**Product brief: folding waiter's corkscrew**

**Who it is for**
- People who open wine at the table, at home or as waiters. It is sold as a gift, so it must look and feel good in the hand.
- Many buyers cannot pull a tight cork with their arms alone.

**What it is**
- A pocket corkscrew with a worm, a lever that rests on the bottle and a foil knife, all folding into one handle.

**Must work with**
- Bottles with the standard cork mouth (EN 12726): 18.5 mm bore, 27 to 30 mm lip.
- Natural corks 24 mm across as made, 44 to 50 mm long.

**Targets**
- Draws a cork that resists with 400 N, with no more than 110 N at the hand.
- Survives a 600 N pull.
- Lifts the cork at least 40 mm by leverage. The rest may be drawn by hand.
- Folded: no longer than 175 mm, no thicker than 20 mm.
- Mass: 140 g or less.
- The knife stays shut in a pocket and stays open while cutting. No lock is needed.
- Life: 2,000 corks.

**Environment**
- Wet hands, wine and rinsing by hand. No dishwasher.

**Volume and cost**
- 50,000 a year.
- Middle price: cost matters, but it must not feel cheap.

**Who makes it**
- A pocket-knife maker.
- Assembly is by hand with simple jigs. Nothing may need adjusting or selective fitting.

## Design

**1. What the cork asks of the tool**

The 400 N pull and 110 N hand limit call for a lever ratio of at least 3.64. I size the load path for 600 N. The rim is only 4.25 to 5.75 mm wide between bore and lip, and whatever stands on it must let the cork pass.

**2. Lifting 40 mm with a handle under 175 mm**

The handle is a lever with its fulcrum at the front, the worm just behind and the hand at the tail.

- *One long pull.* With a 54° swing, 40 mm of lift needs the worm 44 mm from the fulcrum (40 / (2 × sin 27°)). At a ratio of 3.64 the grip is 160 mm out. With the nose and the tail beyond the grip, the handle is about 190 mm long. Too long.
- *Two pulls from two rests.* The worm can sit 29 mm from the fulcrum and the grip about 123 mm. The handle is about 156 mm long.

I take two pulls. The ratio is 123 / 29 = 4.2, so 400 N needs 95 N pushed square to the handle, before pivot friction. The first pull lifts 20 mm in a 39° swing. The second brings the total to 46 mm in a 54° swing.

**3. Two rests on one narrow rim**

The rests lie 44 and 72 mm from the lever hinge, 28 mm apart. A rigid lever with two notches fails: while the upper rest stands on the rim, the lower one would have to be inside the glass of the neck. So the lever has two links with a knee that folds back by up to 36°.

Both links are channels pressed from 1.5 mm steel, 14.4 mm wide outside and 11.4 mm inside. That is narrower than the bore, so both flanges reach the rim, and wide enough to cover the folded 9 mm worm. The upper shoulders ease outward by 16° to give the cork room, which makes them the thickest place on the tool, about 17 mm.

**4. A knee that locks itself under load**

The thrust runs from the lever hinge to the rim. In the second pull the knee rivet lies 2.8 mm outside that line, so the load drives the knee against its stop instead of folding it. The stop is a tab turned in from each ear of the lower link, which butts inside the upper link's web. At the start of the second pull the handle slopes, and the hand lifts only about 80 N of the 600 N, so the links carry up to about 530 N. The stop, about 5 mm from the knee rivet, pushes back with 530 × 2.8 / 5 = 300 N, which brings the load on that rivet to about 600 N.

A 0.6 mm wire spring round the rivet swings the lower rest onto the rim and holds the knee straight, with about 13 N·mm. Without it the user would have to place the second rest by hand.

**5. Keeping the pull out of the wood**

The grip is mahogany, for its feel. If it carried the worm's pivot, 600 N would press on it with 300 / (2.9 × 4.2) = 25 MPa, which crushes mahogany across the grain. So two 1.5 mm stainless liners carry both pivots on a bare lobe below the wood, and the wood only passes on the hand's push.

At 600 N the hand gives 142 N. The bending moment at the worm rivet is 142 × 93 = 13,200 N·mm. Over two liners 20 mm deep that is 66 MPa before the effect of the rivet hole. Soft 304 yields at about 205 MPa, so the stress round the hole has still to be worked out.

**6. One spring for worm and knife**

Separate springs would need their own fixings. Instead a 3 mm plate of hardened 420 steel lies between the liners and closes the back as far as the knife. Two leaves are cut out of it.

- The front leaf bears on the worm's heel. It holds the worm folded, or square to the handle. During a pull it rides over the heel's rounded corners, so the worm stays upright while the handle rocks.
- The rear leaf bears on the knife's tang, with one flat for shut and one for open at 155°. There the tang's shoulder butts on the leaf's end, so cutting pushes the blade against a stop.
- A lug under the nose stops the folded lever.

The leaves and everything that moves between the liners are ground to 2.8 mm, which leaves 0.1 mm a side.

**7. A worm that grips and does not tear**

The worm is an open helix, because a solid auger bores out the middle of an old cork. It has 4.3 turns at 11 mm pitch. The wire tapers from 3 to 2.3 mm. In a 45 mm cork the point stops about 2.5 mm short of the bottom.

Shank and wire are one forging. A wire brazed into a shank would put its joint in the full load path. The worst section is the first of the coil above the cork, where the load acts 3 mm off the 2.9 mm wire. Taking the whole moment as bending, 600 × 3 / 2.4 + 600 / 6.6 = about 840 MPa. The steel, 420 at 50 HRC, yields above 1,300 MPa.

That sum leaves out the side pull. As the first pull starts, the link leans 21° and drags the worm's pivot sideways with about 120 N, 35 mm above the cork. Unless the hand takes this up, it adds 120 × 35 / 2.4 = 1,750 MPa and the worm bends. At 400 N the total is still (840 + 1,750) × 400 / 600 = about 1,730 MPa, so it bends there too. Its neck and first turn must become thicker, or the link must stand steeper, before release.

**8. A lever that stays folded without adjusting**

A rivet that squeezed the ears directly on the nose would make the friction depend on each hammer blow. Two flanged bushes butt inside the nose instead, and the rivet clamps the ears on them. Their length leaves a 0.75 mm gap on each side for a wave washer at least 1.0 mm high when free. The washers give the friction.

**Making the pieces at 50,000 a year**

- *Scales:* mahogany, routed in mirrored pairs. Flat back, edges that a cutter reaches from one side.
- *Liners:* 304 strip, pierced and blanked. One flat part serves both sides.
- *Back spring:* 420, blanked, holes reamed, hardened to 46 HRC, leaves ground. Slots about as wide as the strip is thick, or wider.
- *Blade:* 420, blanked, hardened, then ground, with bevel and scallops cut by a formed wheel.
- *Worm:* a 420 rod drawn down at one end, coiled hot and struck in dies, then hardened, and the shank and point ground. A radius in the step from shank to wire.
- *Links:* 420, blanked and pressed, with holes drilled after forming so that they line up, then hardened to 48 HRC. Inside bends of 1.5 thicknesses.
- *Rivets, pins and bushes:* soft 304, headed from wire. Each rivet or pin sets against a shoulder, a bush or the liners.
- *Knee spring:* 301 wire, coiled with straight legs.

**Bought parts**

- Two wave washers, 4.3 × 9 × 0.5 mm, DIN 137 B, in stainless.

**Assembly**

1. Stand three stepped pins in one liner. Add the back spring and the blade, with the leaf held aside in a jig.
2. Add the second liner and stake the pins.
3. Press the worm against its leaf, fit its rivet and head it.
4. Glue on the scales and sand the pin ends flush.
5. Rivet the links together with the knee spring between the ears.
6. Put a washer and a bush in each side of the nose, push the lever over the bushes' chamfers and set its rivet.
7. Oil, and pull-test samples. Pack each tool with its leaflet.

**Check against the brief**

| Target | Verdict |
|---|---|
| 110 N at the hand for 400 N | Missed on paper: the side pull overloads the worm even at 400 N (section 7). At the hand, 95 N before friction leaves 15 N for the drag of the pivots and the worm's leaf, which I haven't added up |
| 600 N pull | Missed on paper: the side pull overloads the worm (section 7). The liners round the worm rivet and the middle pin are also uncertain |
| 40 mm lift | Met: 46 mm |
| 175 mm long | Met: about 156 mm |
| 20 mm thick | Met: about 17 mm, at the upper shoulders |
| 140 g | Missed: about 182 g |
| Standard mouth, 27 to 30 mm lip | To be tested at both lip sizes |
| Corks 24 mm as made | To be tested. One that swells past 21 to 22 mm as it leaves the neck brushes the upper shoulders; if it drags, they must ease out further, within the 3 mm of thickness left |
| Knife stays shut and open | To be tested. A sprung flat holds it at each end |
| 2,000 corks | To be tested. I estimate up to 880 MPa in the leaves, against a yield of about 1,300 MPa; fatigue isn't worked out yet |
| Wine and rinsing by hand | To be tested. All the metal is stainless; the glued wood is the doubt, and its glue and seal are still to be chosen |
| No adjusting | To be tested. Shoulders and bushes set the other gaps, but heading the plain worm rivet could pinch the liners on the worm; a shouldered rivet must then replace it |
| Middle price | Not costed; the parts and assembly have to be priced first |

The mass is the price of a steel core at this length, and it misses the target by 42 g. Liners of 1 mm would save only about 20 g and would weaken a part I already doubt, so I keep 1.5 mm. Before release the liners must change to a hard aluminium alloy instead: their 66 g become 66 × 2.7 / 7.9 = 23 g, and the tool 182 − 66 + 23 = 139 g. With only 1 g to spare on an estimate, a sample has to be weighed. Trials must first settle whether such liners are strong enough at the worm rivet under the 600 N pull, and how they wear and corrode against the steel in wine. Until then the model keeps its steel liners.

Another weak spot is the knife's last 40° of opening. The leaf has a short arm there, so a dry or dirty tang may stop short and need a push. A finger giving that push can land on the edge, so a leaflet in the box says to pull the blade to its stop by the nail nick. That doesn't remove the hazard, which stays open: the blade must get a blunt stretch beside the tang, long enough for a thumb. Another tang shape would only shift the sticking point, since the leaf has no arm where it is bent furthest.

design.py (build123d, millimetres) builds the pieces and their assembly, and ends with product, the parts list, where each made piece names the folder of its shop programs. Its other words: bodies: what moves as one, the first standing still; joins: how the copies of a body hold; joints: a tree, each at 0 in the pose drawn; after: joints that move first; holds_by: the pair that keeps a setting, or hand, or load; flexible: thin and springy; stops: copies that meet at the end of a range; followers: pushed along until they touch; springs: their two ends; order: each copy with the way it comes from, and how far; show: about six seconds of the product at work; comes_out: pulls right out; prop: only held or worked on; limbs: a latch, tab or flap that bends as part of its piece; yearly: how many are made in a year; spec: the ratings, loads, sizes and flows of such a product; lead: screwed in along its way.

FILE: design.py
from functools import cache
from math import acos, cos, degrees, radians, sin, sqrt, tan

from build123d import *


# Flat pieces lie in XY with their thickness along Z. An outline is a list of corners (x, y, radius).
SHEET = 1.5  # liners and links
STRIP = 3  # back spring and blade, as blanked
GROUND = 2.8  # all that moves between the liners: tang, shank and both leaves
CORE = STRIP + 2 * SHEET
PLAY = 0.1  # of a rivet or bush in its hole

# Handle, about the lever rivet
LEVER_HOLE, RIVET_HOLE = 4.3, 3
PINS = FRONT_PIN, MIDDLE_PIN, BLADE_PIN = (1, 11.5), (75, 5), (138, -17.5)
WORM_PIN = (29, 3)
BACK = [(-8.7, 15, 3), (11.5, 19.8, 120), (51.5, 18.6, 200), (94, 8.4, 120), (121.5, -10.6, 32), (142.5, -10.2, 10),
        (152, -21.3, 6.5), (132, -28.6, 32), (110, -21.6, 85), (75.5, -2.1, 54)]
LOBE = [(56.5, -2, 8), (42, -6.6, 16), (20.5, 3.1, 22), (-2.4, -7.1, 4.7), (-7.9, 6.5, 15)]
WOOD_EDGE = [(56, -2, 8), (29, 10.2, 66), (-7.1, 5.4, 2)]
WOOD, CROWN_WIDTH, CROWN_HEIGHT = 4.2, 4.5, 2.7  # the scales' edges are quarter ellipses
# A pin's body spaces the liners and carries spring or blade; a tenon is staked over each liner, under the wood
PIN_BORE, PIN_PLAY, PIN_TENON, PIN_COLLAR, COLLAR_HEIGHT, COLLAR_SEAT = 5, 0.05, 4, 5, 0.8, 5.4
PIN_END, WOOD_HOLE = 3.2, 3.3  # the ends are glued in the scales and sanded flush

# Back spring: one leaf bears on the worm's heel, the other on the blade's tang
HEEL, TANG = 3, 4.7  # from each pivot to its flat
WORM_PRELOAD, BLADE_PRELOAD = 0.7, 1.3  # each leaf is blanked this far into what it presses on
BLADE_SHOULDER, LEAF_RETREAT = 5.8, 0.5  # the open blade butts on its leaf's end, which draws back as the leaf bends
WORM_LEAF_Y = WORM_PIN[1] + HEEL - WORM_PRELOAD
BLADE_LEAF_END = (BLADE_PIN[0] + BLADE_SHOULDER + LEAF_RETREAT, BLADE_PIN[1] - TANG + BLADE_PRELOAD)
WORM_ROOM = [(24, -10, 0), (22.4, 0.7, 0), (20, 5, 3), (20, 13.2, 3), (58, 9.3, 30), (70.3, 7, 1.9), (69.4, 2.9, 1.9), (35, 8.8, 40), (24.5, 8.95, 1.5),
             (24.5, WORM_LEAF_Y + 0.1, 1.2), (34, WORM_LEAF_Y - 0.05, 15), (72, -2.4, 0.5), (72, -10, 0)]
BLADE_ROOM = [(87, 20, 0), (84.5, -1.8, 8), (107, -15.5, 60), (123, BLADE_LEAF_END[1] - 0.3, 25), (133, BLADE_LEAF_END[1], 25),
              (*BLADE_LEAF_END, 0.6), (BLADE_LEAF_END[0], -30, 0), (160, -30, 0), (160, 20, 0)]
SHUT_STOP = [(9, 2, 0), (12.8, -9.8, 1), (7.5, -9.6, 1), (2, 2, 0)]  # the folded lever's web lies on this lug
WORM_LEAF_ROOT, BLADE_LEAF_ROOT = (59, 2.2), (89, -7.5)
LEAVES = WORM_LEAF, BLADE_LEAF = [[23.5, -1, -1], [WORM_LEAF_ROOT[0], 9, STRIP + 1]], [[BLADE_LEAF_ROOT[0], -30, -1], [150, -3, STRIP + 1]]
CUTS, CUT_START, CUT_PITCH, CUT_STAGGER, CUT_BALL, CUT_DEPTH = 13, -3, 3, 0.6, 2, 0.35  # pattern along the back

# Worm: forged in one piece from heel to point, along +Z from its rivet
WORM_LEAN = -3
SHANK_WIDTH, SHANK_LENGTH, STEP_RADIUS = 6, 21, 0.8
HEEL_RADIUS = 1.5  # the leaf rides over both corners, which run tangent into the heel's flat
WIRE, WIRE_END = 3, 2.3  # it is drawn down evenly toward the point
STEM_X = (SHANK_WIDTH - WIRE) / 2
NECK_START, NECK_LEAD = 24, 3.5
COIL_RADIUS, COIL_START, COIL_PHASE = 3, 30.7, 110
PITCH, TURNS, POINT_TURNS = 11, 4.3, 0.4
POINT_ANGLE, POINT_DRIFT = 6.5, 55  # the wire's end leans forward and out, so that the ground tip lies on the helix
FACETS = (0.55, 10), (0.95, 10), (0.7, 95)  # how far along the point, and degrees round from its outside

# Foil blade, about its pin, pointing along -X
BLADE_LEAN, BLADE_SWING = -25, 155
BLADE_THICK, PLUNGE_X, BEVEL = 2.1, -16, 25
POINT, EDGE_END = (-55, 1.2), (-19, -5.5)
TEETH, TOOTH_PITCH, TOOTH_RADIUS, TEETH_START = 8, 3, 2.2, 8  # a formed wheel grinds bevel and scallops into the far face
TOOTH_CENTRE = -sqrt(TOOTH_RADIUS**2 - TOOTH_PITCH**2 / 4)  # neighbouring scallops meet in a point
BLADE_BACK = [(-BLADE_SHOULDER, 8.6, 1), (-13, 9.7, 25), (-36.5, 10.2, 45)]
TANG_END = [(5.6, -2.65, 1.2), (4.3, TANG, 1.6)]  # slanted, so that both corners bend the leaf equally far
BLADE_TANG = [(-19.2, -11.85, 1.8), (-9, -7.6, 4), (-3, -6, 4), *TANG_END, (-BLADE_SHOULDER, TANG, 0.5)]
NICK_AT, NICK_LEAN, NICK_DEPTH, NICK_SLOPE, NICK_CUTTER, NICK_CUTTER_WIDTH = (-37, 6.6), 15, 0.9, 20, 100, 4

# Links: channels whose hollow-curved web faces -X; each lies about its upper rivet
LINK_WIDTH, LINK_BEND = 14.4, 1.5 * SHEET
LINK_CORNER = LINK_BEND + SHEET
UPPER_LEAN, KNEE = 9.8, (0, -50)
UPPER_WEB, LOWER_WEB = (-6.2, -37, 130), (-2.1, -38, 150)  # deepest point and radius
UPPER_SIDE = [(-12, -7.3, 0), (-3, -6.9, 1.3), (-5.8, -2.4, 4), (-4.6, 5.2, 4.8), (4.2, 4.6, 5), (9.9, -9, 40), (12.7, -26, 70),
              (10.6, -44.2, 1.2), (3.6, -43.7, 0.8), (3.1, -53.5, 3), (-1.6, -53.5, 3), (-3.8, -51.4, 1), (-6, -53.6, 1.5), (-12, -53.6, 0)]
FLARE_AT, FLARE_LEAN, FLARE, FLARE_RADIUS = (5.7, -44), -15, 16, 12  # both shoulders ease outward to let the cork by
KNEE_PLAY, KNEE_TENON = 0.15, 2.3  # beside each ear; the knee rivet is set against its shoulder
JOGGLE, JOGGLE_START, JOGGLE_END, JOGGLE_BACK = SHEET + KNEE_PLAY, -7.7, -2.7, -5.3  # the ears step in at 45 degrees
TAB_GAP = 2  # a tab turns in from each ear, butts inside the upper link's web and stops the knee under load
LOWER_SIDE = [(-8, JOGGLE_START, 0), (-1.4, JOGGLE_START, 0.8), (-1.4, JOGGLE_END, 1), (-3.3, -1, 2), (-3.3, 2, 0.8), (-7.2, 1.4, 0),
              (-8.5, 5.8, 0), (-1.5, 6.8, 2), (3, 2, 3), (3, -5, 6), (5.8, -13.5, 20), (9.6, -20.8, 1.2), (4.2, -21.7, 0.6), (4.9, -38, 70),
              (2.1, -53.8, 3), (-2.4, -57.6, 0), (-8, -57.6, 0)]
TAIL_END, TAIL_ROUND = -57.5, 5.5  # the lower link's tip, seen from its back
DISH, DISH_ANGLE = 6, 118  # the dish round the lever rivet is cut by a drill's point
RIVET_HEAD, RIVET_DOME, LEVER_HEAD = 4, 0.9, 4.4

# Lever hinge: two bushes butt inside the nose and the rivet clamps the ears on them, which fixes each wave washer's gap
WAVE_GAP, BUSH_CHAMFER = 0.75, 1.2
WAVE_BORE, WAVE_DIAMETER, WAVE_THICK, WAVE_HEIGHT = 4.3, 9, 0.5, 1  # DIN 137 B, M4, at its least free height

# Knee spring: it holds the knee on its stop, and swings the teeth onto the rim
SPRING_WIRE, SPRING_RADIUS, SPRING_PITCH, SPRING_PRELOAD = 0.6, 2, 0.65, 60
WEB_LEG, TAB_LEG = (240, 7.2), (109, 6)  # heading and length: under the upper link's web, and on a tab
SPRING_TURNS = 7 + (WEB_LEG[0] - TAB_LEG[0] + 180) / 360

# Bottle, capsule and cork. Only the bottle's upper half is drawn
RIM_Z, BORE, GLASS = 150, 18.5, 3  # both rests seat on the standard cork mouth, EN 12726
BOTTLE_SIDE = [(38.5, 0, 5), (38.5, 55, 38), (15.8, 75.5, 14), (13.8, 134, 1), (15, 135.5, 1), (15, 144.5, 1), (13.8, 145.5, 0.5), (14, RIM_Z, 1.5)]
CAPSULE_Z, FOIL = (88, 144), 0.2
CORK_TOP, CORK_LENGTH, CORK_DIAMETER = 188, 45, 21
LEVER_AT = (-28, 0, 220.4)


def outline(corners, plane=Plane.XY):
    """The face inside a list of corners."""
    with BuildSketch() as sketch:
        with BuildLine():
            FilletPolyline([c[:2] for c in corners], radius=[c[2] for c in corners], close=True)
        make_face()
    face = sketch.face()
    return plane * (face if face.normal_at().Z > 0 else -face)


def inset(corners, by):
    """A clockwise outline moved inward."""
    moved = []
    for before, (x, y, radius), after in zip(corners[-1:] + corners, corners, corners[1:] + corners[:1]):
        a, b = (Vector(x, y) - Vector(before[:2])).normalized(), (Vector(after[:2]) - Vector(x, y)).normalized()
        shift = Vector(a.Y + b.Y, -a.X - b.X) * by / (1 + a.dot(b))
        moved.append((x + shift.X, y + shift.Y, max(radius + (by if a.cross(b).Z > 0 else -by), 0.3)))
    return moved


def crown(angle):
    """Inset and height of a scale's edge, from its side (0) to its face (90)."""
    return CROWN_WIDTH * (1 - cos(radians(angle))), WOOD - CROWN_HEIGHT * (1 - sin(radians(angle)))


@cache
def make_near_scale():
    with BuildPart() as scale:
        extrude(outline(BACK + WOOD_EDGE), WOOD - CROWN_HEIGHT)
        levels = [crown(angle) for angle in range(0, 91, 15)]
        loft([outline(inset(BACK + WOOD_EDGE, by), Plane.XY.offset(z)) for by, z in levels])
        with Locations(*PINS), Locations(Rot(180, 0, 0)):
            CounterSinkHole(WOOD_HOLE / 2, COLLAR_SEAT / 2, counter_sink_angle=90)
    return scale.part


def make_far_scale():
    return mirror(make_near_scale(), Plane.XY)


def make_liner():
    with BuildPart() as liner:
        with BuildSketch():
            add(outline(BACK + LOBE))
            with Locations(*PINS):
                Circle(PIN_TENON / 2, mode=Mode.SUBTRACT)
            with Locations(WORM_PIN):
                Circle(RIVET_HOLE / 2, mode=Mode.SUBTRACT)
            Circle(LEVER_HOLE / 2, mode=Mode.SUBTRACT)
        extrude(amount=SHEET)
    return liner.part


def spring_outline():
    """As blanked: the blade leaf comes flush with the liners once the tang has bent it."""
    root = BLADE_LEAF_ROOT[0]
    leaf = [(x, y + BLADE_PRELOAD * (x - root) / (BLADE_PIN[0] - root), r) for x, y, r in BACK[5:9]]
    plate = outline(BACK[:5] + leaf + BACK[9:] + LOBE) + outline(SHUT_STOP)
    return (plate - outline(WORM_ROOM) - outline(BLADE_ROOM)).faces().sort_by(SortBy.AREA)[-1]


def back_cuts():
    """Centres of the round cuts that zigzag along the back."""
    back = outline(BACK + LOBE).outer_wire()
    places = [CUT_START + k * CUT_PITCH for k in range(CUTS)]
    tops = [back.intersect(Axis((x, 0, 0), (0, 1, 0))).vertices().sort_by(Axis.Y)[-1].Y for x in places]
    return [(x, y + CUT_BALL / 2 - CUT_DEPTH, STRIP / 2 + CUT_STAGGER * (-1) ** k) for k, (x, y) in enumerate(zip(places, tops))]


def make_back_spring():
    cuts, relief = back_cuts(), (STRIP - GROUND) / 2
    with BuildPart() as spring:
        extrude(spring_outline(), STRIP)
        for (left, low, _), (right, high, _) in LEAVES:
            with Locations((left, low, 0), (left, low, STRIP - relief)):
                Box(right - left, high - low, relief, align=Align.MIN, mode=Mode.SUBTRACT)
        with Locations(FRONT_PIN, MIDDLE_PIN):
            Hole(PIN_BORE / 2)
        Hole(LEVER_HOLE / 2)
        with Locations(*cuts):
            Sphere(CUT_BALL / 2, rotation=(0, 0, 90), mode=Mode.SUBTRACT)
    return spring.part


def helix(first, last):
    """The worm's right-handed centre line between two numbers of turns."""
    start = Pos(0, 0, COIL_START + first * PITCH) * Rot(0, 0, COIL_PHASE + first * 360)
    return start * Edge.make_helix(PITCH, (last - first) * PITCH, COIL_RADIUS)


def on_point(along, angle):
    """A plane that touches the point's cone: Y runs back along the wire, Z away from it."""
    line = helix(TURNS - POINT_TURNS, TURNS)
    away = Vector((line @ along).X, (line @ along).Y).normalized().rotate(Axis((0, 0, 0), line % along), -angle)
    return Plane(line @ along + away * WIRE_END / 2 * (1 - along), x_dir=away.cross(line % along), z_dir=away)


def worm_runs(wire_end):
    """Neck, coil and end of the wire, each with its first and last diameter."""
    coil, tip = helix(0, TURNS - POINT_TURNS), on_point(1, POINT_DRIFT)
    neck = Edge.make_bezier((STEM_X, 0, NECK_START), (STEM_X, 0, NECK_START + NECK_LEAD), coil @ 0 - coil % 0 * NECK_LEAD, coil @ 0)
    end = Edge.make_spline([coil @ 1, tip.offset(0.4 * WIRE_END).origin], [coil % 1, -tip.y_dir])
    return (neck, WIRE, WIRE), (coil, WIRE, wire_end), (end, wire_end, wire_end)


def worm_body(thickness=GROUND, heel=HEEL, wire_end=WIRE_END):
    """The flat shank and the wire that it runs into, before the point is ground."""
    half, stem, runs = SHANK_WIDTH / 2, SHANK_LENGTH + 1, worm_runs(wire_end)
    shank = outline([(-half, -heel, HEEL_RADIUS), (half, -heel, HEEL_RADIUS), (half, stem, 0), (half - WIRE, stem, 0),
                     (half - WIRE, SHANK_LENGTH, STEP_RADIUS), (-half, SHANK_LENGTH, 0.5)], Plane.XZ)
    with BuildPart() as body:
        extrude(shank, thickness / 2, both=True)
        loft([body.faces().sort_by(Axis.Z)[-1], Face(Wire.make_circle(WIRE / 2, Plane((STEM_X, 0, NECK_START))))])
        for path, *sizes in runs:
            ends = [Face(Wire.make_circle(size / 2, Plane(path @ at, z_dir=path % at))) for at, size in enumerate(sizes)]
            sweep(ends, path, multisection=True, is_frenet=sizes[0] != sizes[1])
    return body.part


@cache
def make_worm():
    body = worm_body()
    with BuildPart() as worm:
        add(body)
        with Locations(Plane.XZ):
            Hole(RIVET_HOLE / 2)
        with Locations(*[on_point(*facet) for facet in FACETS]), Locations(Rot(POINT_ANGLE, 0, 0)):
            Box(2 * WIRE, 5 * WIRE, WIRE, align=(Align.CENTER, Align.CENTER, Align.MIN), mode=Mode.SUBTRACT)
    return worm.part


def edge_plane():
    """On the blade's point, X along the cutting edge."""
    return Plane(POINT, x_dir=Vector(EDGE_END) - Vector(POINT), z_dir=(0, 0, 1))


def blade_outline():
    return outline(BLADE_BACK + [(*POINT, 0), (*EDGE_END, 0)] + BLADE_TANG)


def nick_plane():
    """On the face of the cutter that leaves the nail nick's steep wall."""
    return Plane(Pos(*NICK_AT, BLADE_THICK / 2) * Rot(0, 0, NICK_LEAN) * Rot(-90 - NICK_SLOPE, 0, 0))


def make_blade():
    length, run = (Vector(EDGE_END) - Vector(POINT)).length, 1 / tan(radians(BEVEL))
    profile, edge = blade_outline(), edge_plane().offset(BLADE_THICK / 2)
    with BuildPart() as blade:
        extrude(profile, GROUND / 2)
        with Locations((PLUNGE_X, 0, BLADE_THICK / 2)):
            Box(50, 30, STRIP, align=(Align.MAX, Align.CENTER, Align.MIN), mode=Mode.SUBTRACT)
        mirror(about=Plane.XY)
        with BuildSketch(Plane(edge.origin, x_dir=edge.y_dir, z_dir=edge.x_dir).offset(length)):
            Polygon((0, 0), (0, -STRIP), (STRIP * run, -STRIP), align=None)
        extrude(amount=-2 * length, mode=Mode.SUBTRACT)
        with Locations(edge), Locations((TEETH_START, TOOTH_CENTRE)), GridLocations(TOOTH_PITCH, 0, TEETH, 1, align=Align.MIN):
            Cone(TOOTH_RADIUS + BLADE_THICK * run, TOOTH_RADIUS, BLADE_THICK, align=(Align.CENTER, Align.CENTER, Align.MAX), mode=Mode.SUBTRACT)
        Hole(PIN_BORE / 2)
        with Locations(nick_plane()), Locations((0, NICK_DEPTH - NICK_CUTTER / 2)):
            Cylinder(NICK_CUTTER / 2, NICK_CUTTER_WIDTH, align=(Align.CENTER, Align.CENTER, Align.MAX), mode=Mode.SUBTRACT)
    return blade.part


def channel(web, skin=0, step=0):
    """What a link's channel encloses, skin below its outside; step narrows it on each side."""
    x, y, radius = web
    axis = Axis((x - radius, y, 0), (0, 0, 1))
    half = LINK_WIDTH / 2 - skin - step
    back, corner = x + skin, LINK_CORNER - skin
    section = outline([(back, -half, corner), (x + 30, -half, 0), (x + 30, half, 0), (back, half, corner)], Plane.XZ.offset(-y))
    return Solid.revolve(section.rotate(axis, -26), 52, axis)


def upper_form(skin):
    half, knuckle = LINK_WIDTH / 2 - skin, skin * tan(radians(FLARE / 2))
    side = [(-4, half, 0), (knuckle, half, FLARE_RADIUS + skin), (knuckle + 25, half + 25 * tan(radians(FLARE)), 0)]
    flare = outline(side + [(x, -z, r) for x, z, r in reversed(side)], Plane.XZ.offset(20))
    return channel(UPPER_WEB, skin) + Pos(FLARE_AT) * Rot(0, 0, FLARE_LEAN) * Solid.extrude(flare, (0, 80, 0))


def lower_form(skin):
    """Full width up to the joggle; the ears above it lie between the upper link's flanges."""
    wide, narrow = LINK_WIDTH / 2 - skin, LINK_WIDTH / 2 - skin - JOGGLE
    knuckle = (JOGGLE_START + JOGGLE_END - JOGGLE) / 2 + (SHEET / 2 - skin) * tan(radians(22.5))
    side = [(JOGGLE_START, wide, 0), (knuckle, wide, LINK_CORNER - skin), (knuckle + JOGGLE, narrow, LINK_BEND + skin), (JOGGLE_END, narrow, 0)]
    plan = outline(side + [(y, -z, r) for y, z, r in reversed(side)], Plane.YZ.offset(JOGGLE_BACK + skin))
    x, y, radius = UPPER_WEB
    ears = Rot(0, 0, UPPER_LEAN) * Pos(-Vector(KNEE)) * channel((x + SHEET, y, radius + SHEET), skin, JOGGLE)
    body = channel(LOWER_WEB, skin).split(Plane.XZ.offset(-JOGGLE_START))
    return body + Solid.extrude(plan, (30, 0, 0)) + ears.split(Plane.XZ.offset(-JOGGLE_END), Keep.BOTTOM)


def make_upper_link():
    outside, inside = upper_form(0), upper_form(SHEET)
    with BuildPart() as link:
        extrude(outline(UPPER_SIDE), LINK_WIDTH, both=True)
        add(outside, mode=Mode.INTERSECT)
        add(inside, mode=Mode.SUBTRACT)
        with Locations((*KNEE, LINK_WIDTH / 2)):
            Hole(RIVET_HOLE / 2, SHEET)
            Hole(KNEE_TENON / 2)
        with Locations(Plane.XY.offset(LINK_WIDTH / 2), Plane.YX.offset(LINK_WIDTH / 2)):
            CounterSinkHole(RIVET_HOLE / 2, DISH / 2, SHEET, counter_sink_angle=DISH_ANGLE)
    return link.part


def make_lower_link():
    outside, inside = lower_form(0), lower_form(SHEET)
    with BuildPart() as link:
        extrude(outline(LOWER_SIDE), LINK_WIDTH, both=True)
        with BuildSketch(Plane.YZ), Locations((TAIL_END, 0)):
            RectangleRounded(80, LINK_WIDTH + 2 * PLAY, TAIL_ROUND, align=(Align.MIN, Align.CENTER))
        extrude(amount=20, both=True, mode=Mode.INTERSECT)
        add(outside, mode=Mode.INTERSECT)
        add(inside, mode=Mode.SUBTRACT)
        Box(20, 15, TAB_GAP, align=(Align.CENTER, Align.MIN, Align.CENTER), mode=Mode.SUBTRACT)
        Hole(RIVET_HOLE / 2)
    return link.part


def spring_path():
    """Web leg, left-handed coil and tab leg of the knee spring."""
    height = SPRING_PITCH * SPRING_TURNS
    coil = Pos(0, 0, -height / 2) * Rot(0, 0, WEB_LEG[0] - 90) * Edge.make_helix(SPRING_PITCH, height, SPRING_RADIUS, lefthand=True)
    web, tab = (Vector(length, 0).rotate(Axis.Z, heading) for heading, length in (WEB_LEG, TAB_LEG))
    return Edge.make_line(coil @ 0 + web, coil @ 0), coil, Edge.make_line(coil @ 1, coil @ 1 + tab)


def make_knee_spring():
    web, coil, tab = spring_path()
    with BuildPart() as spring:
        for path, heading in (web, web % 0), (coil, web % 0), (tab, tab % 0):
            with BuildSketch(Plane(path @ 0, z_dir=heading)):
                Circle(SPRING_WIRE / 2)
            sweep(path=path, is_frenet=path is coil)
    return spring.part


def turned(corners):
    """A round piece from the corners (r, z, radius) of half its section."""
    with BuildPart() as piece:
        revolve(outline(corners, Plane.XZ), Axis.Z)
    return piece.part


def make_lever_bush():
    """From the handle's middle to the ear; the chamfer leads the ear on and the flange presses the wave washer down."""
    bore, barrel, flange = RIVET_HOLE / 2, (LEVER_HOLE - PLAY) / 2, WAVE_DIAMETER / 2
    seat, top = CORE / 2 + WAVE_GAP, LINK_WIDTH / 2 - SHEET
    return turned([(bore, 0, 0), (barrel, 0, 0), (barrel, seat, 0), (flange, seat, 0), (flange, top - BUSH_CHAMFER, 0),
                   (flange - BUSH_CHAMFER, top, 0), (bore, top, 0)])

def make_lever_wave_washer():
    """A ring out of a twisted plate. It is drawn free, so its two crests stand into the bush that presses them down."""
    twist = degrees(4 * (WAVE_HEIGHT - WAVE_THICK) / WAVE_DIAMETER)
    with BuildPart() as washer:
        for way in 1, -1:
            with BuildSketch(Plane.XZ.offset(way * WAVE_DIAMETER)), Locations((0, WAVE_HEIGHT / 2)):
                Rectangle(2 * WAVE_DIAMETER, WAVE_THICK, rotation=way * twist)
        loft()
        Cylinder(WAVE_DIAMETER / 2, 4 * WAVE_HEIGHT, mode=Mode.INTERSECT)
        Hole(WAVE_BORE / 2)
    return washer.part

def domed_rivet(grip, head=RIVET_HEAD, sink=0):
    """As set, with a dome at each end; sink is the slope under each head."""
    shank, seat = (RIVET_HOLE - PLAY) / 2, grip / 2
    with BuildPart() as rivet:
        with BuildSketch(Plane.XZ):
            with BuildLine():
                Polyline((0, seat + RIVET_DOME), (0, 0), (shank, 0), (shank, seat - sink * (head / 2 - shank)), (head / 2, seat))
                TangentArc((0, seat + RIVET_DOME), (head / 2, seat), tangent=(1, 0))
            make_face()
        revolve(axis=Axis.Z)
        mirror(about=Plane.XY)
    return rivet.part


def make_worm_rivet():
    return domed_rivet(CORE)


def make_link_rivet():
    """A shoulder rivet: its tenon goes through the far flange."""
    plain = domed_rivet(LINK_WIDTH)
    with BuildPart() as rivet:
        add(plain)
        with BuildSketch(Plane.XY.offset(-LINK_WIDTH / 2)):
            Circle(RIVET_HEAD)
            Circle(KNEE_TENON / 2, mode=Mode.SUBTRACT)
        extrude(amount=SHEET, mode=Mode.SUBTRACT)
    return rivet.part


def make_lever_rivet():
    sink = 1 / tan(radians(DISH_ANGLE / 2))
    return domed_rivet(LINK_WIDTH - sink * (DISH - LEVER_HEAD), LEVER_HEAD, sink)


def make_handle_pin():
    body, tenon, end, face = (PIN_BORE - PIN_PLAY) / 2, PIN_TENON / 2, PIN_END / 2, CORE / 2
    half = [(body, STRIP / 2, 0), (tenon, STRIP / 2, 0), (tenon, face, 0), (PIN_COLLAR / 2, face, 0), (end, face + COLLAR_HEIGHT, 0),
            (end, face + WOOD, 0), (0, face + WOOD, 0)]
    return turned(half + [(r, -z, corner) for r, z, corner in reversed(half)])


@cache
def make_bottle():
    body = BOTTLE_SIDE[0][0] - GLASS
    hollow = [(BORE / 2, RIM_Z, 0.8), (BORE / 2, 110, 0), (12.3, 73.5, 14), (body, 53, 34), (body, 2 * GLASS, 3), (0, 2 * GLASS, 0)]
    with BuildPart() as bottle:
        revolve(outline([(0, 0, 0)] + BOTTLE_SIDE + hollow, Plane.XZ), Axis.Z)
    return bottle.part


def make_capsule():
    low, high = CAPSULE_Z
    with BuildPart() as capsule:
        for grown, mode in (FOIL, Mode.ADD), (0, Mode.SUBTRACT):
            side = [(r + grown, z, corner) for r, z, corner in BOTTLE_SIDE]
            revolve(outline([(0, 0, 0), *side, (0, RIM_Z, 0)], Plane.XZ), Axis.Z, mode=mode)
        split(bisect_by=Plane.XY.offset(low))
        split(bisect_by=Plane.XY.offset(high), keep=Keep.BOTTOM)
    return capsule.part


def make_cork():
    free, squeezed, bottom = CORK_DIAMETER / 2, BORE / 2, CORK_TOP - CORK_LENGTH
    side = [(0, bottom, 0), (squeezed, bottom, 1), (squeezed, RIM_Z, 0), (free, RIM_Z + 2, 3), (free, CORK_TOP, 1.5), (0, CORK_TOP, 0)]
    worm = WIRE_PLACE * make_worm()
    with BuildPart() as cork:
        revolve(outline(side, Plane.XZ), Axis.Z)
        add(worm, mode=Mode.SUBTRACT)
    return cork.part


HANDLE = Pos(LEVER_AT) * Rot(90, 0, 0)
WORM_PLACE = HANDLE * Pos(WORM_PIN) * Rot(0, 0, WORM_LEAN)
WIRE_PLACE = WORM_PLACE * Rot(90, 0, 0)
BLADE_PLACE = HANDLE * Pos(BLADE_PIN) * Rot(0, 0, BLADE_LEAN)
UPPER_PLACE = HANDLE * Rot(0, 0, UPPER_LEAN)
LOWER_PLACE = UPPER_PLACE * Pos(KNEE) * Rot(0, 0, -UPPER_LEAN)

if __name__ == "__main__":
    liner, pin, bush, wave = make_liner(), make_handle_pin(), make_lever_bush(), make_lever_wave_washer()
    sides = Rot(0, 0, 0), Rot(180, 0, 0)
    assembly = Compound(children=[
        HANDLE * Pos(0, 0, CORE / 2) * make_near_scale(),  # Near scale-1
        HANDLE * Pos(0, 0, -CORE / 2) * make_far_scale(),  # Far scale-1
        HANDLE * Pos(0, 0, STRIP / 2) * liner,  # Liner-1
        HANDLE * Pos(0, 0, -CORE / 2) * liner,  # Liner-2
        HANDLE * Pos(0, 0, -STRIP / 2) * make_back_spring(),  # Back spring-1
        *[HANDLE * Pos(at) * pin for at in PINS],  # Handle pin
        BLADE_PLACE * make_blade(),  # Blade-1
        WIRE_PLACE * make_worm(),  # Worm-1
        WORM_PLACE * make_worm_rivet(),  # Worm rivet-1
        UPPER_PLACE * make_upper_link(),  # Upper link-1
        LOWER_PLACE * make_lower_link(),  # Lower link-1
        UPPER_PLACE * make_lever_rivet(),  # Lever rivet-1
        LOWER_PLACE * make_link_rivet(),  # Link rivet-1
        *[HANDLE * side * bush for side in sides],  # Lever bush
        *[HANDLE * side * Pos(0, 0, CORE / 2) * wave for side in sides],  # Lever wave washer
        LOWER_PLACE * make_knee_spring(),  # Knee spring-1
        make_bottle(),  # Bottle-1
        make_capsule(),  # Capsule-1
        make_cork(),  # Cork-1
    ])


def point(place, x=0, y=0, z=0):
    return list((place * Pos(x, y, z)).position)


def stroke(lift, rest, knee=0):
    draw = lift - CORK_OUT
    worm, rest = Vector(WORM_PIN), Vector(rest)
    span = worm + Vector(0, draw) - RIM_SEAT
    opening = acos((span.length**2 + rest.length**2 - worm.length**2) / (2 * span.length * rest.length))
    leg = span.normalized().rotate(Axis.Z, degrees(opening)) * rest.length
    rock, lean = (span - leg).get_signed_angle(worm), (-leg).get_signed_angle(rest)
    return {"draw": draw, "rock": rock, "lever": lean - rock, "knee": knee}


def made(folder, material, finish, **more):
    return {"folder": folder, "material": material, "finish": finish, **more}


def hinge(name, on, moves, at, span, **more):
    return {"name": name, "type": "hinge", "on": on, "moves": moves, "at": at, "axis": FRONT, "range": span, **more}


FRONT, REAR, UP, DOWN = [0, -1, 0], [0, 1, 0], [0, 0, 1], [0, 0, -1]
CORK_OUT = CORK_TOP - RIM_Z
RIM_SEAT, UPPER_REST = Vector(16.2, -70.2), Vector(15, -41.8)  # about the lever rivet
WORM_SHUT, WORM_OPEN, LEVER_SHUT, LEVER_OPEN, KNEE_OPEN = -74.3, 42.2, 67.1, -93.9, -36
UNSCREWED = 12 * 360
CLEAR = {"lever": -45, "screw": UNSCREWED}  # the tool is off the bottle and out of the cork
WORM_UP = list(WORM_PLACE.y_axis.direction)
STEEL, BRIGHT = "stainless steel", "polished stainless steel"

product = {
    "name": "Double-hinged waiter's corkscrew",
    "yearly": 50000,
    "pieces": {
        "Near scale": made("near_scale", "mahogany", "mahogany"),
        "Far scale": made("far_scale", "mahogany", "mahogany"),
        "Liner": made("liner", "stainless steel 304", STEEL),
        "Back spring": made("back_spring", "stainless steel 420", STEEL),
        "Handle pin": made("handle_pin", "stainless steel 304", BRIGHT, set=True),
        "Blade": made("blade", "stainless steel 420", BRIGHT),
        "Worm": made("worm", "stainless steel 420", BRIGHT),
        "Worm rivet": made("worm_rivet", "stainless steel 304", BRIGHT, set=True),
        "Upper link": made("upper_link", "stainless steel 420", STEEL),
        "Lower link": made("lower_link", "stainless steel 420", STEEL),
        "Lever rivet": made("lever_rivet", "stainless steel 304", BRIGHT, set=True),
        "Link rivet": made("link_rivet", "stainless steel 304", BRIGHT, set=True),
        "Lever bush": made("lever_bush", "stainless steel 304", STEEL),
        "Lever wave washer": {"bought": "wave washer 4.3 x 9 x 0.5 to DIN 137 B", "material": "stainless spring steel 301", "finish": STEEL, "flexible": True},
        "Knee spring": made("knee_spring", "stainless spring steel 301", STEEL),
        "Bottle": {"bought": "wine bottle, upper half", "material": "glass", "finish": "#16100e plastic", "prop": True},
        "Capsule": {"bought": "wine bottle capsule", "material": "PVC", "finish": "#8e1f30 plastic", "prop": True, "flexible": True},
        "Cork": {"bought": "wine cork 24 x 45", "material": "cork", "finish": "cork", "prop": True},
    },
    "bodies": {
        "bottle": ["Bottle-1", "Capsule-1"],
        "cork": ["Cork-1"],
        "worm": ["Worm-1"],
        "handle": ["Near scale-1", "Far scale-1", "Liner-1", "Liner-2", "Back spring-1", "Handle pin-1", "Handle pin-2", "Handle pin-3",
                   "Worm rivet-1", "Lever wave washer-1", "Lever wave washer-2"],
        "blade": ["Blade-1"],
        "upper link": ["Upper link-1", "Lever rivet-1", "Link rivet-1", "Lever bush-1", "Lever bush-2", "Knee spring-1"],
        "lower link": ["Lower link-1"],
    },
    "joins": [
        ["Near scale-1", "Liner-1", "glue"], ["Far scale-1", "Liner-2", "glue"],
        *[[f"Handle pin-{k}", f"Liner-{side}", "stake"] for k in (1, 2, 3) for side in (1, 2)],
        *[[f"Handle pin-{k}", scale, "glue"] for k in (1, 2, 3) for scale in ("Near scale-1", "Far scale-1")],
        ["Worm rivet-1", "Liner-2", "stake"], ["Lever rivet-1", "Upper link-1", "stake"], ["Link rivet-1", "Upper link-1", "stake"],
        ["Capsule-1", "Bottle-1", "crimp"],
    ],
    "joints": [
        {"name": "draw", "type": "slide", "on": "bottle", "moves": "cork", "at": [0, 0, RIM_Z], "axis": UP, "range": [-CORK_OUT, 40],
         "after": {"lever": -30}, "comes_out": True, "holds_by": ["Cork-1", "Bottle-1"]},
        {"name": "screw", "type": "screw", "on": "cork", "moves": "worm", "at": point(WORM_PLACE), "axis": WORM_UP, "pitch": PITCH,
         "range": [0, UNSCREWED], "after": {"lever": -30}, "comes_out": True},
        hinge("rock", "worm", "handle", point(WORM_PLACE), [WORM_SHUT, WORM_OPEN], after=CLEAR, holds_by=["worm leaf", "Worm-1"]),
        hinge("lever", "handle", "upper link", point(HANDLE), [LEVER_OPEN, LEVER_SHUT], after={"screw": UNSCREWED, "rock": WORM_SHUT},
              holds_by=["Lever wave washer-1", "Lever bush-1"]),
        hinge("knee", "upper link", "lower link", point(LOWER_PLACE), [KNEE_OPEN, 0], after={"lever": -30}),
        hinge("blade", "handle", "blade", point(BLADE_PLACE), [-BLADE_SWING, 0], holds_by=["blade leaf", "Blade-1"]),
    ],
    "springs": [{"copy": "Knee spring-1", "from": ["upper link", point(LOWER_PLACE, *spring_path()[0] @ 0)],
                 "to": ["lower link", point(LOWER_PLACE, *spring_path()[2] @ 1)]}],
    "limbs": [
        {"name": "worm leaf", "of": "Back spring-1", "box": WORM_LEAF, "at": point(HANDLE, *WORM_LEAF_ROOT), "axis": REAR, "range": [0, 2.6]},
        {"name": "blade leaf", "of": "Back spring-1", "box": BLADE_LEAF, "at": point(HANDLE, *BLADE_LEAF_ROOT), "axis": REAR, "range": [0, 3]},
    ],
    "followers": [
        {"joint": "worm leaf", "between": ["worm leaf", "Worm-1"], "toward": -1},
        {"joint": "blade leaf", "between": ["blade leaf", "Blade-1"], "toward": -1},
    ],
    "stops": [
        {"joint": "rock", "at": WORM_SHUT, "between": ["Worm-1", "Liner-1"]},
        {"joint": "rock", "at": WORM_OPEN, "between": ["Worm-1", "Back spring-1"]},
        {"joint": "lever", "at": LEVER_SHUT, "between": ["Upper link-1", "Back spring-1"]},
        {"joint": "lever", "at": LEVER_OPEN, "between": ["Upper link-1", "Liner-1"]},
        {"joint": "knee", "at": 0, "between": ["Lower link-1", "Upper link-1"]},
        {"joint": "knee", "at": KNEE_OPEN, "between": ["Lower link-1", "Upper link-1"]},
        {"joint": "blade", "at": 0, "between": ["Blade-1", "blade leaf"]},
        {"joint": "blade", "at": -BLADE_SWING, "between": ["Blade-1", "blade leaf"]},
    ],
    "order": [
        {"put": ["Liner-1"]},
        {"put": ["Handle pin-1", "Handle pin-2", "Handle pin-3"], "from": REAR, "travel": 25},
        {"put": ["Back spring-1"], "from": REAR, "travel": 20},
        {"put": ["Blade-1"], "from": REAR, "travel": 20},  # a jig holds each leaf aside while its pivot is fitted
        {"put": ["Liner-2"], "from": REAR, "travel": 20},
        {"put": ["Worm-1"], "from": DOWN, "travel": 20},
        {"put": ["Worm rivet-1"], "from": FRONT, "travel": 20},
        {"put": ["Near scale-1"], "from": FRONT, "travel": 20},
        {"put": ["Far scale-1"], "from": REAR, "travel": 20},
        *[{"put": [f"{name}-{k}"], "from": side, "travel": 15} for k, side in ((1, FRONT), (2, REAR)) for name in ("Lever wave washer", "Lever bush")],
        {"group": "lever", "steps": [{"put": ["Upper link-1"]}, {"put": ["Lower link-1"], "from": [1, 0, 0], "travel": 25},
                                     {"put": ["Knee spring-1"], "from": [1, 0, 0], "travel": 25},
                                     {"put": ["Link rivet-1"], "from": FRONT, "travel": 25}]},
        {"put": ["@lever"], "from": [-1, 0, -1], "travel": 30},
        {"put": ["Lever rivet-1"], "from": FRONT, "travel": 25},
        {"put": ["Cork-1"], "from": [-v for v in WORM_UP], "travel": 50, "lead": PITCH, "at": point(WORM_PLACE)},
        {"group": "bottle", "steps": [{"put": ["Bottle-1"]}, {"put": ["Capsule-1"], "from": UP, "travel": 70}]},
        {"put": ["@bottle"], "from": DOWN, "travel": 60},
    ],
    "show": [
        {"move": {"draw": 3, "knee": -20}, "seconds": 0.3},
        {"move": stroke(0, UPPER_REST, -13), "seconds": 0.8},
        *[{"move": stroke(lift, UPPER_REST, -13), "seconds": 0.3, "steady": True} for lift in (5, 10, 15, 20)],
        {"move": stroke(21, RIM_SEAT, -20) | {"draw": 20 - CORK_OUT}, "seconds": 0.7},
        {"move": stroke(20, RIM_SEAT), "seconds": 0.3},
        *[{"move": stroke(lift, RIM_SEAT), "seconds": 0.3, "steady": True} for lift in (24, 29, 34, 40, 46)],
        {"move": {"draw": 25}, "seconds": 0.4},
        {"move": {"blade": -BLADE_SWING}, "seconds": 0.8},
    ],
    "spec": {"loads": [{"on": "Worm-1", "newtons": 400, "way": DOWN},
                       {"on": "Near scale-1", "newtons": 100, "way": UP, "at": point(HANDLE, 122, -18)}]},
}
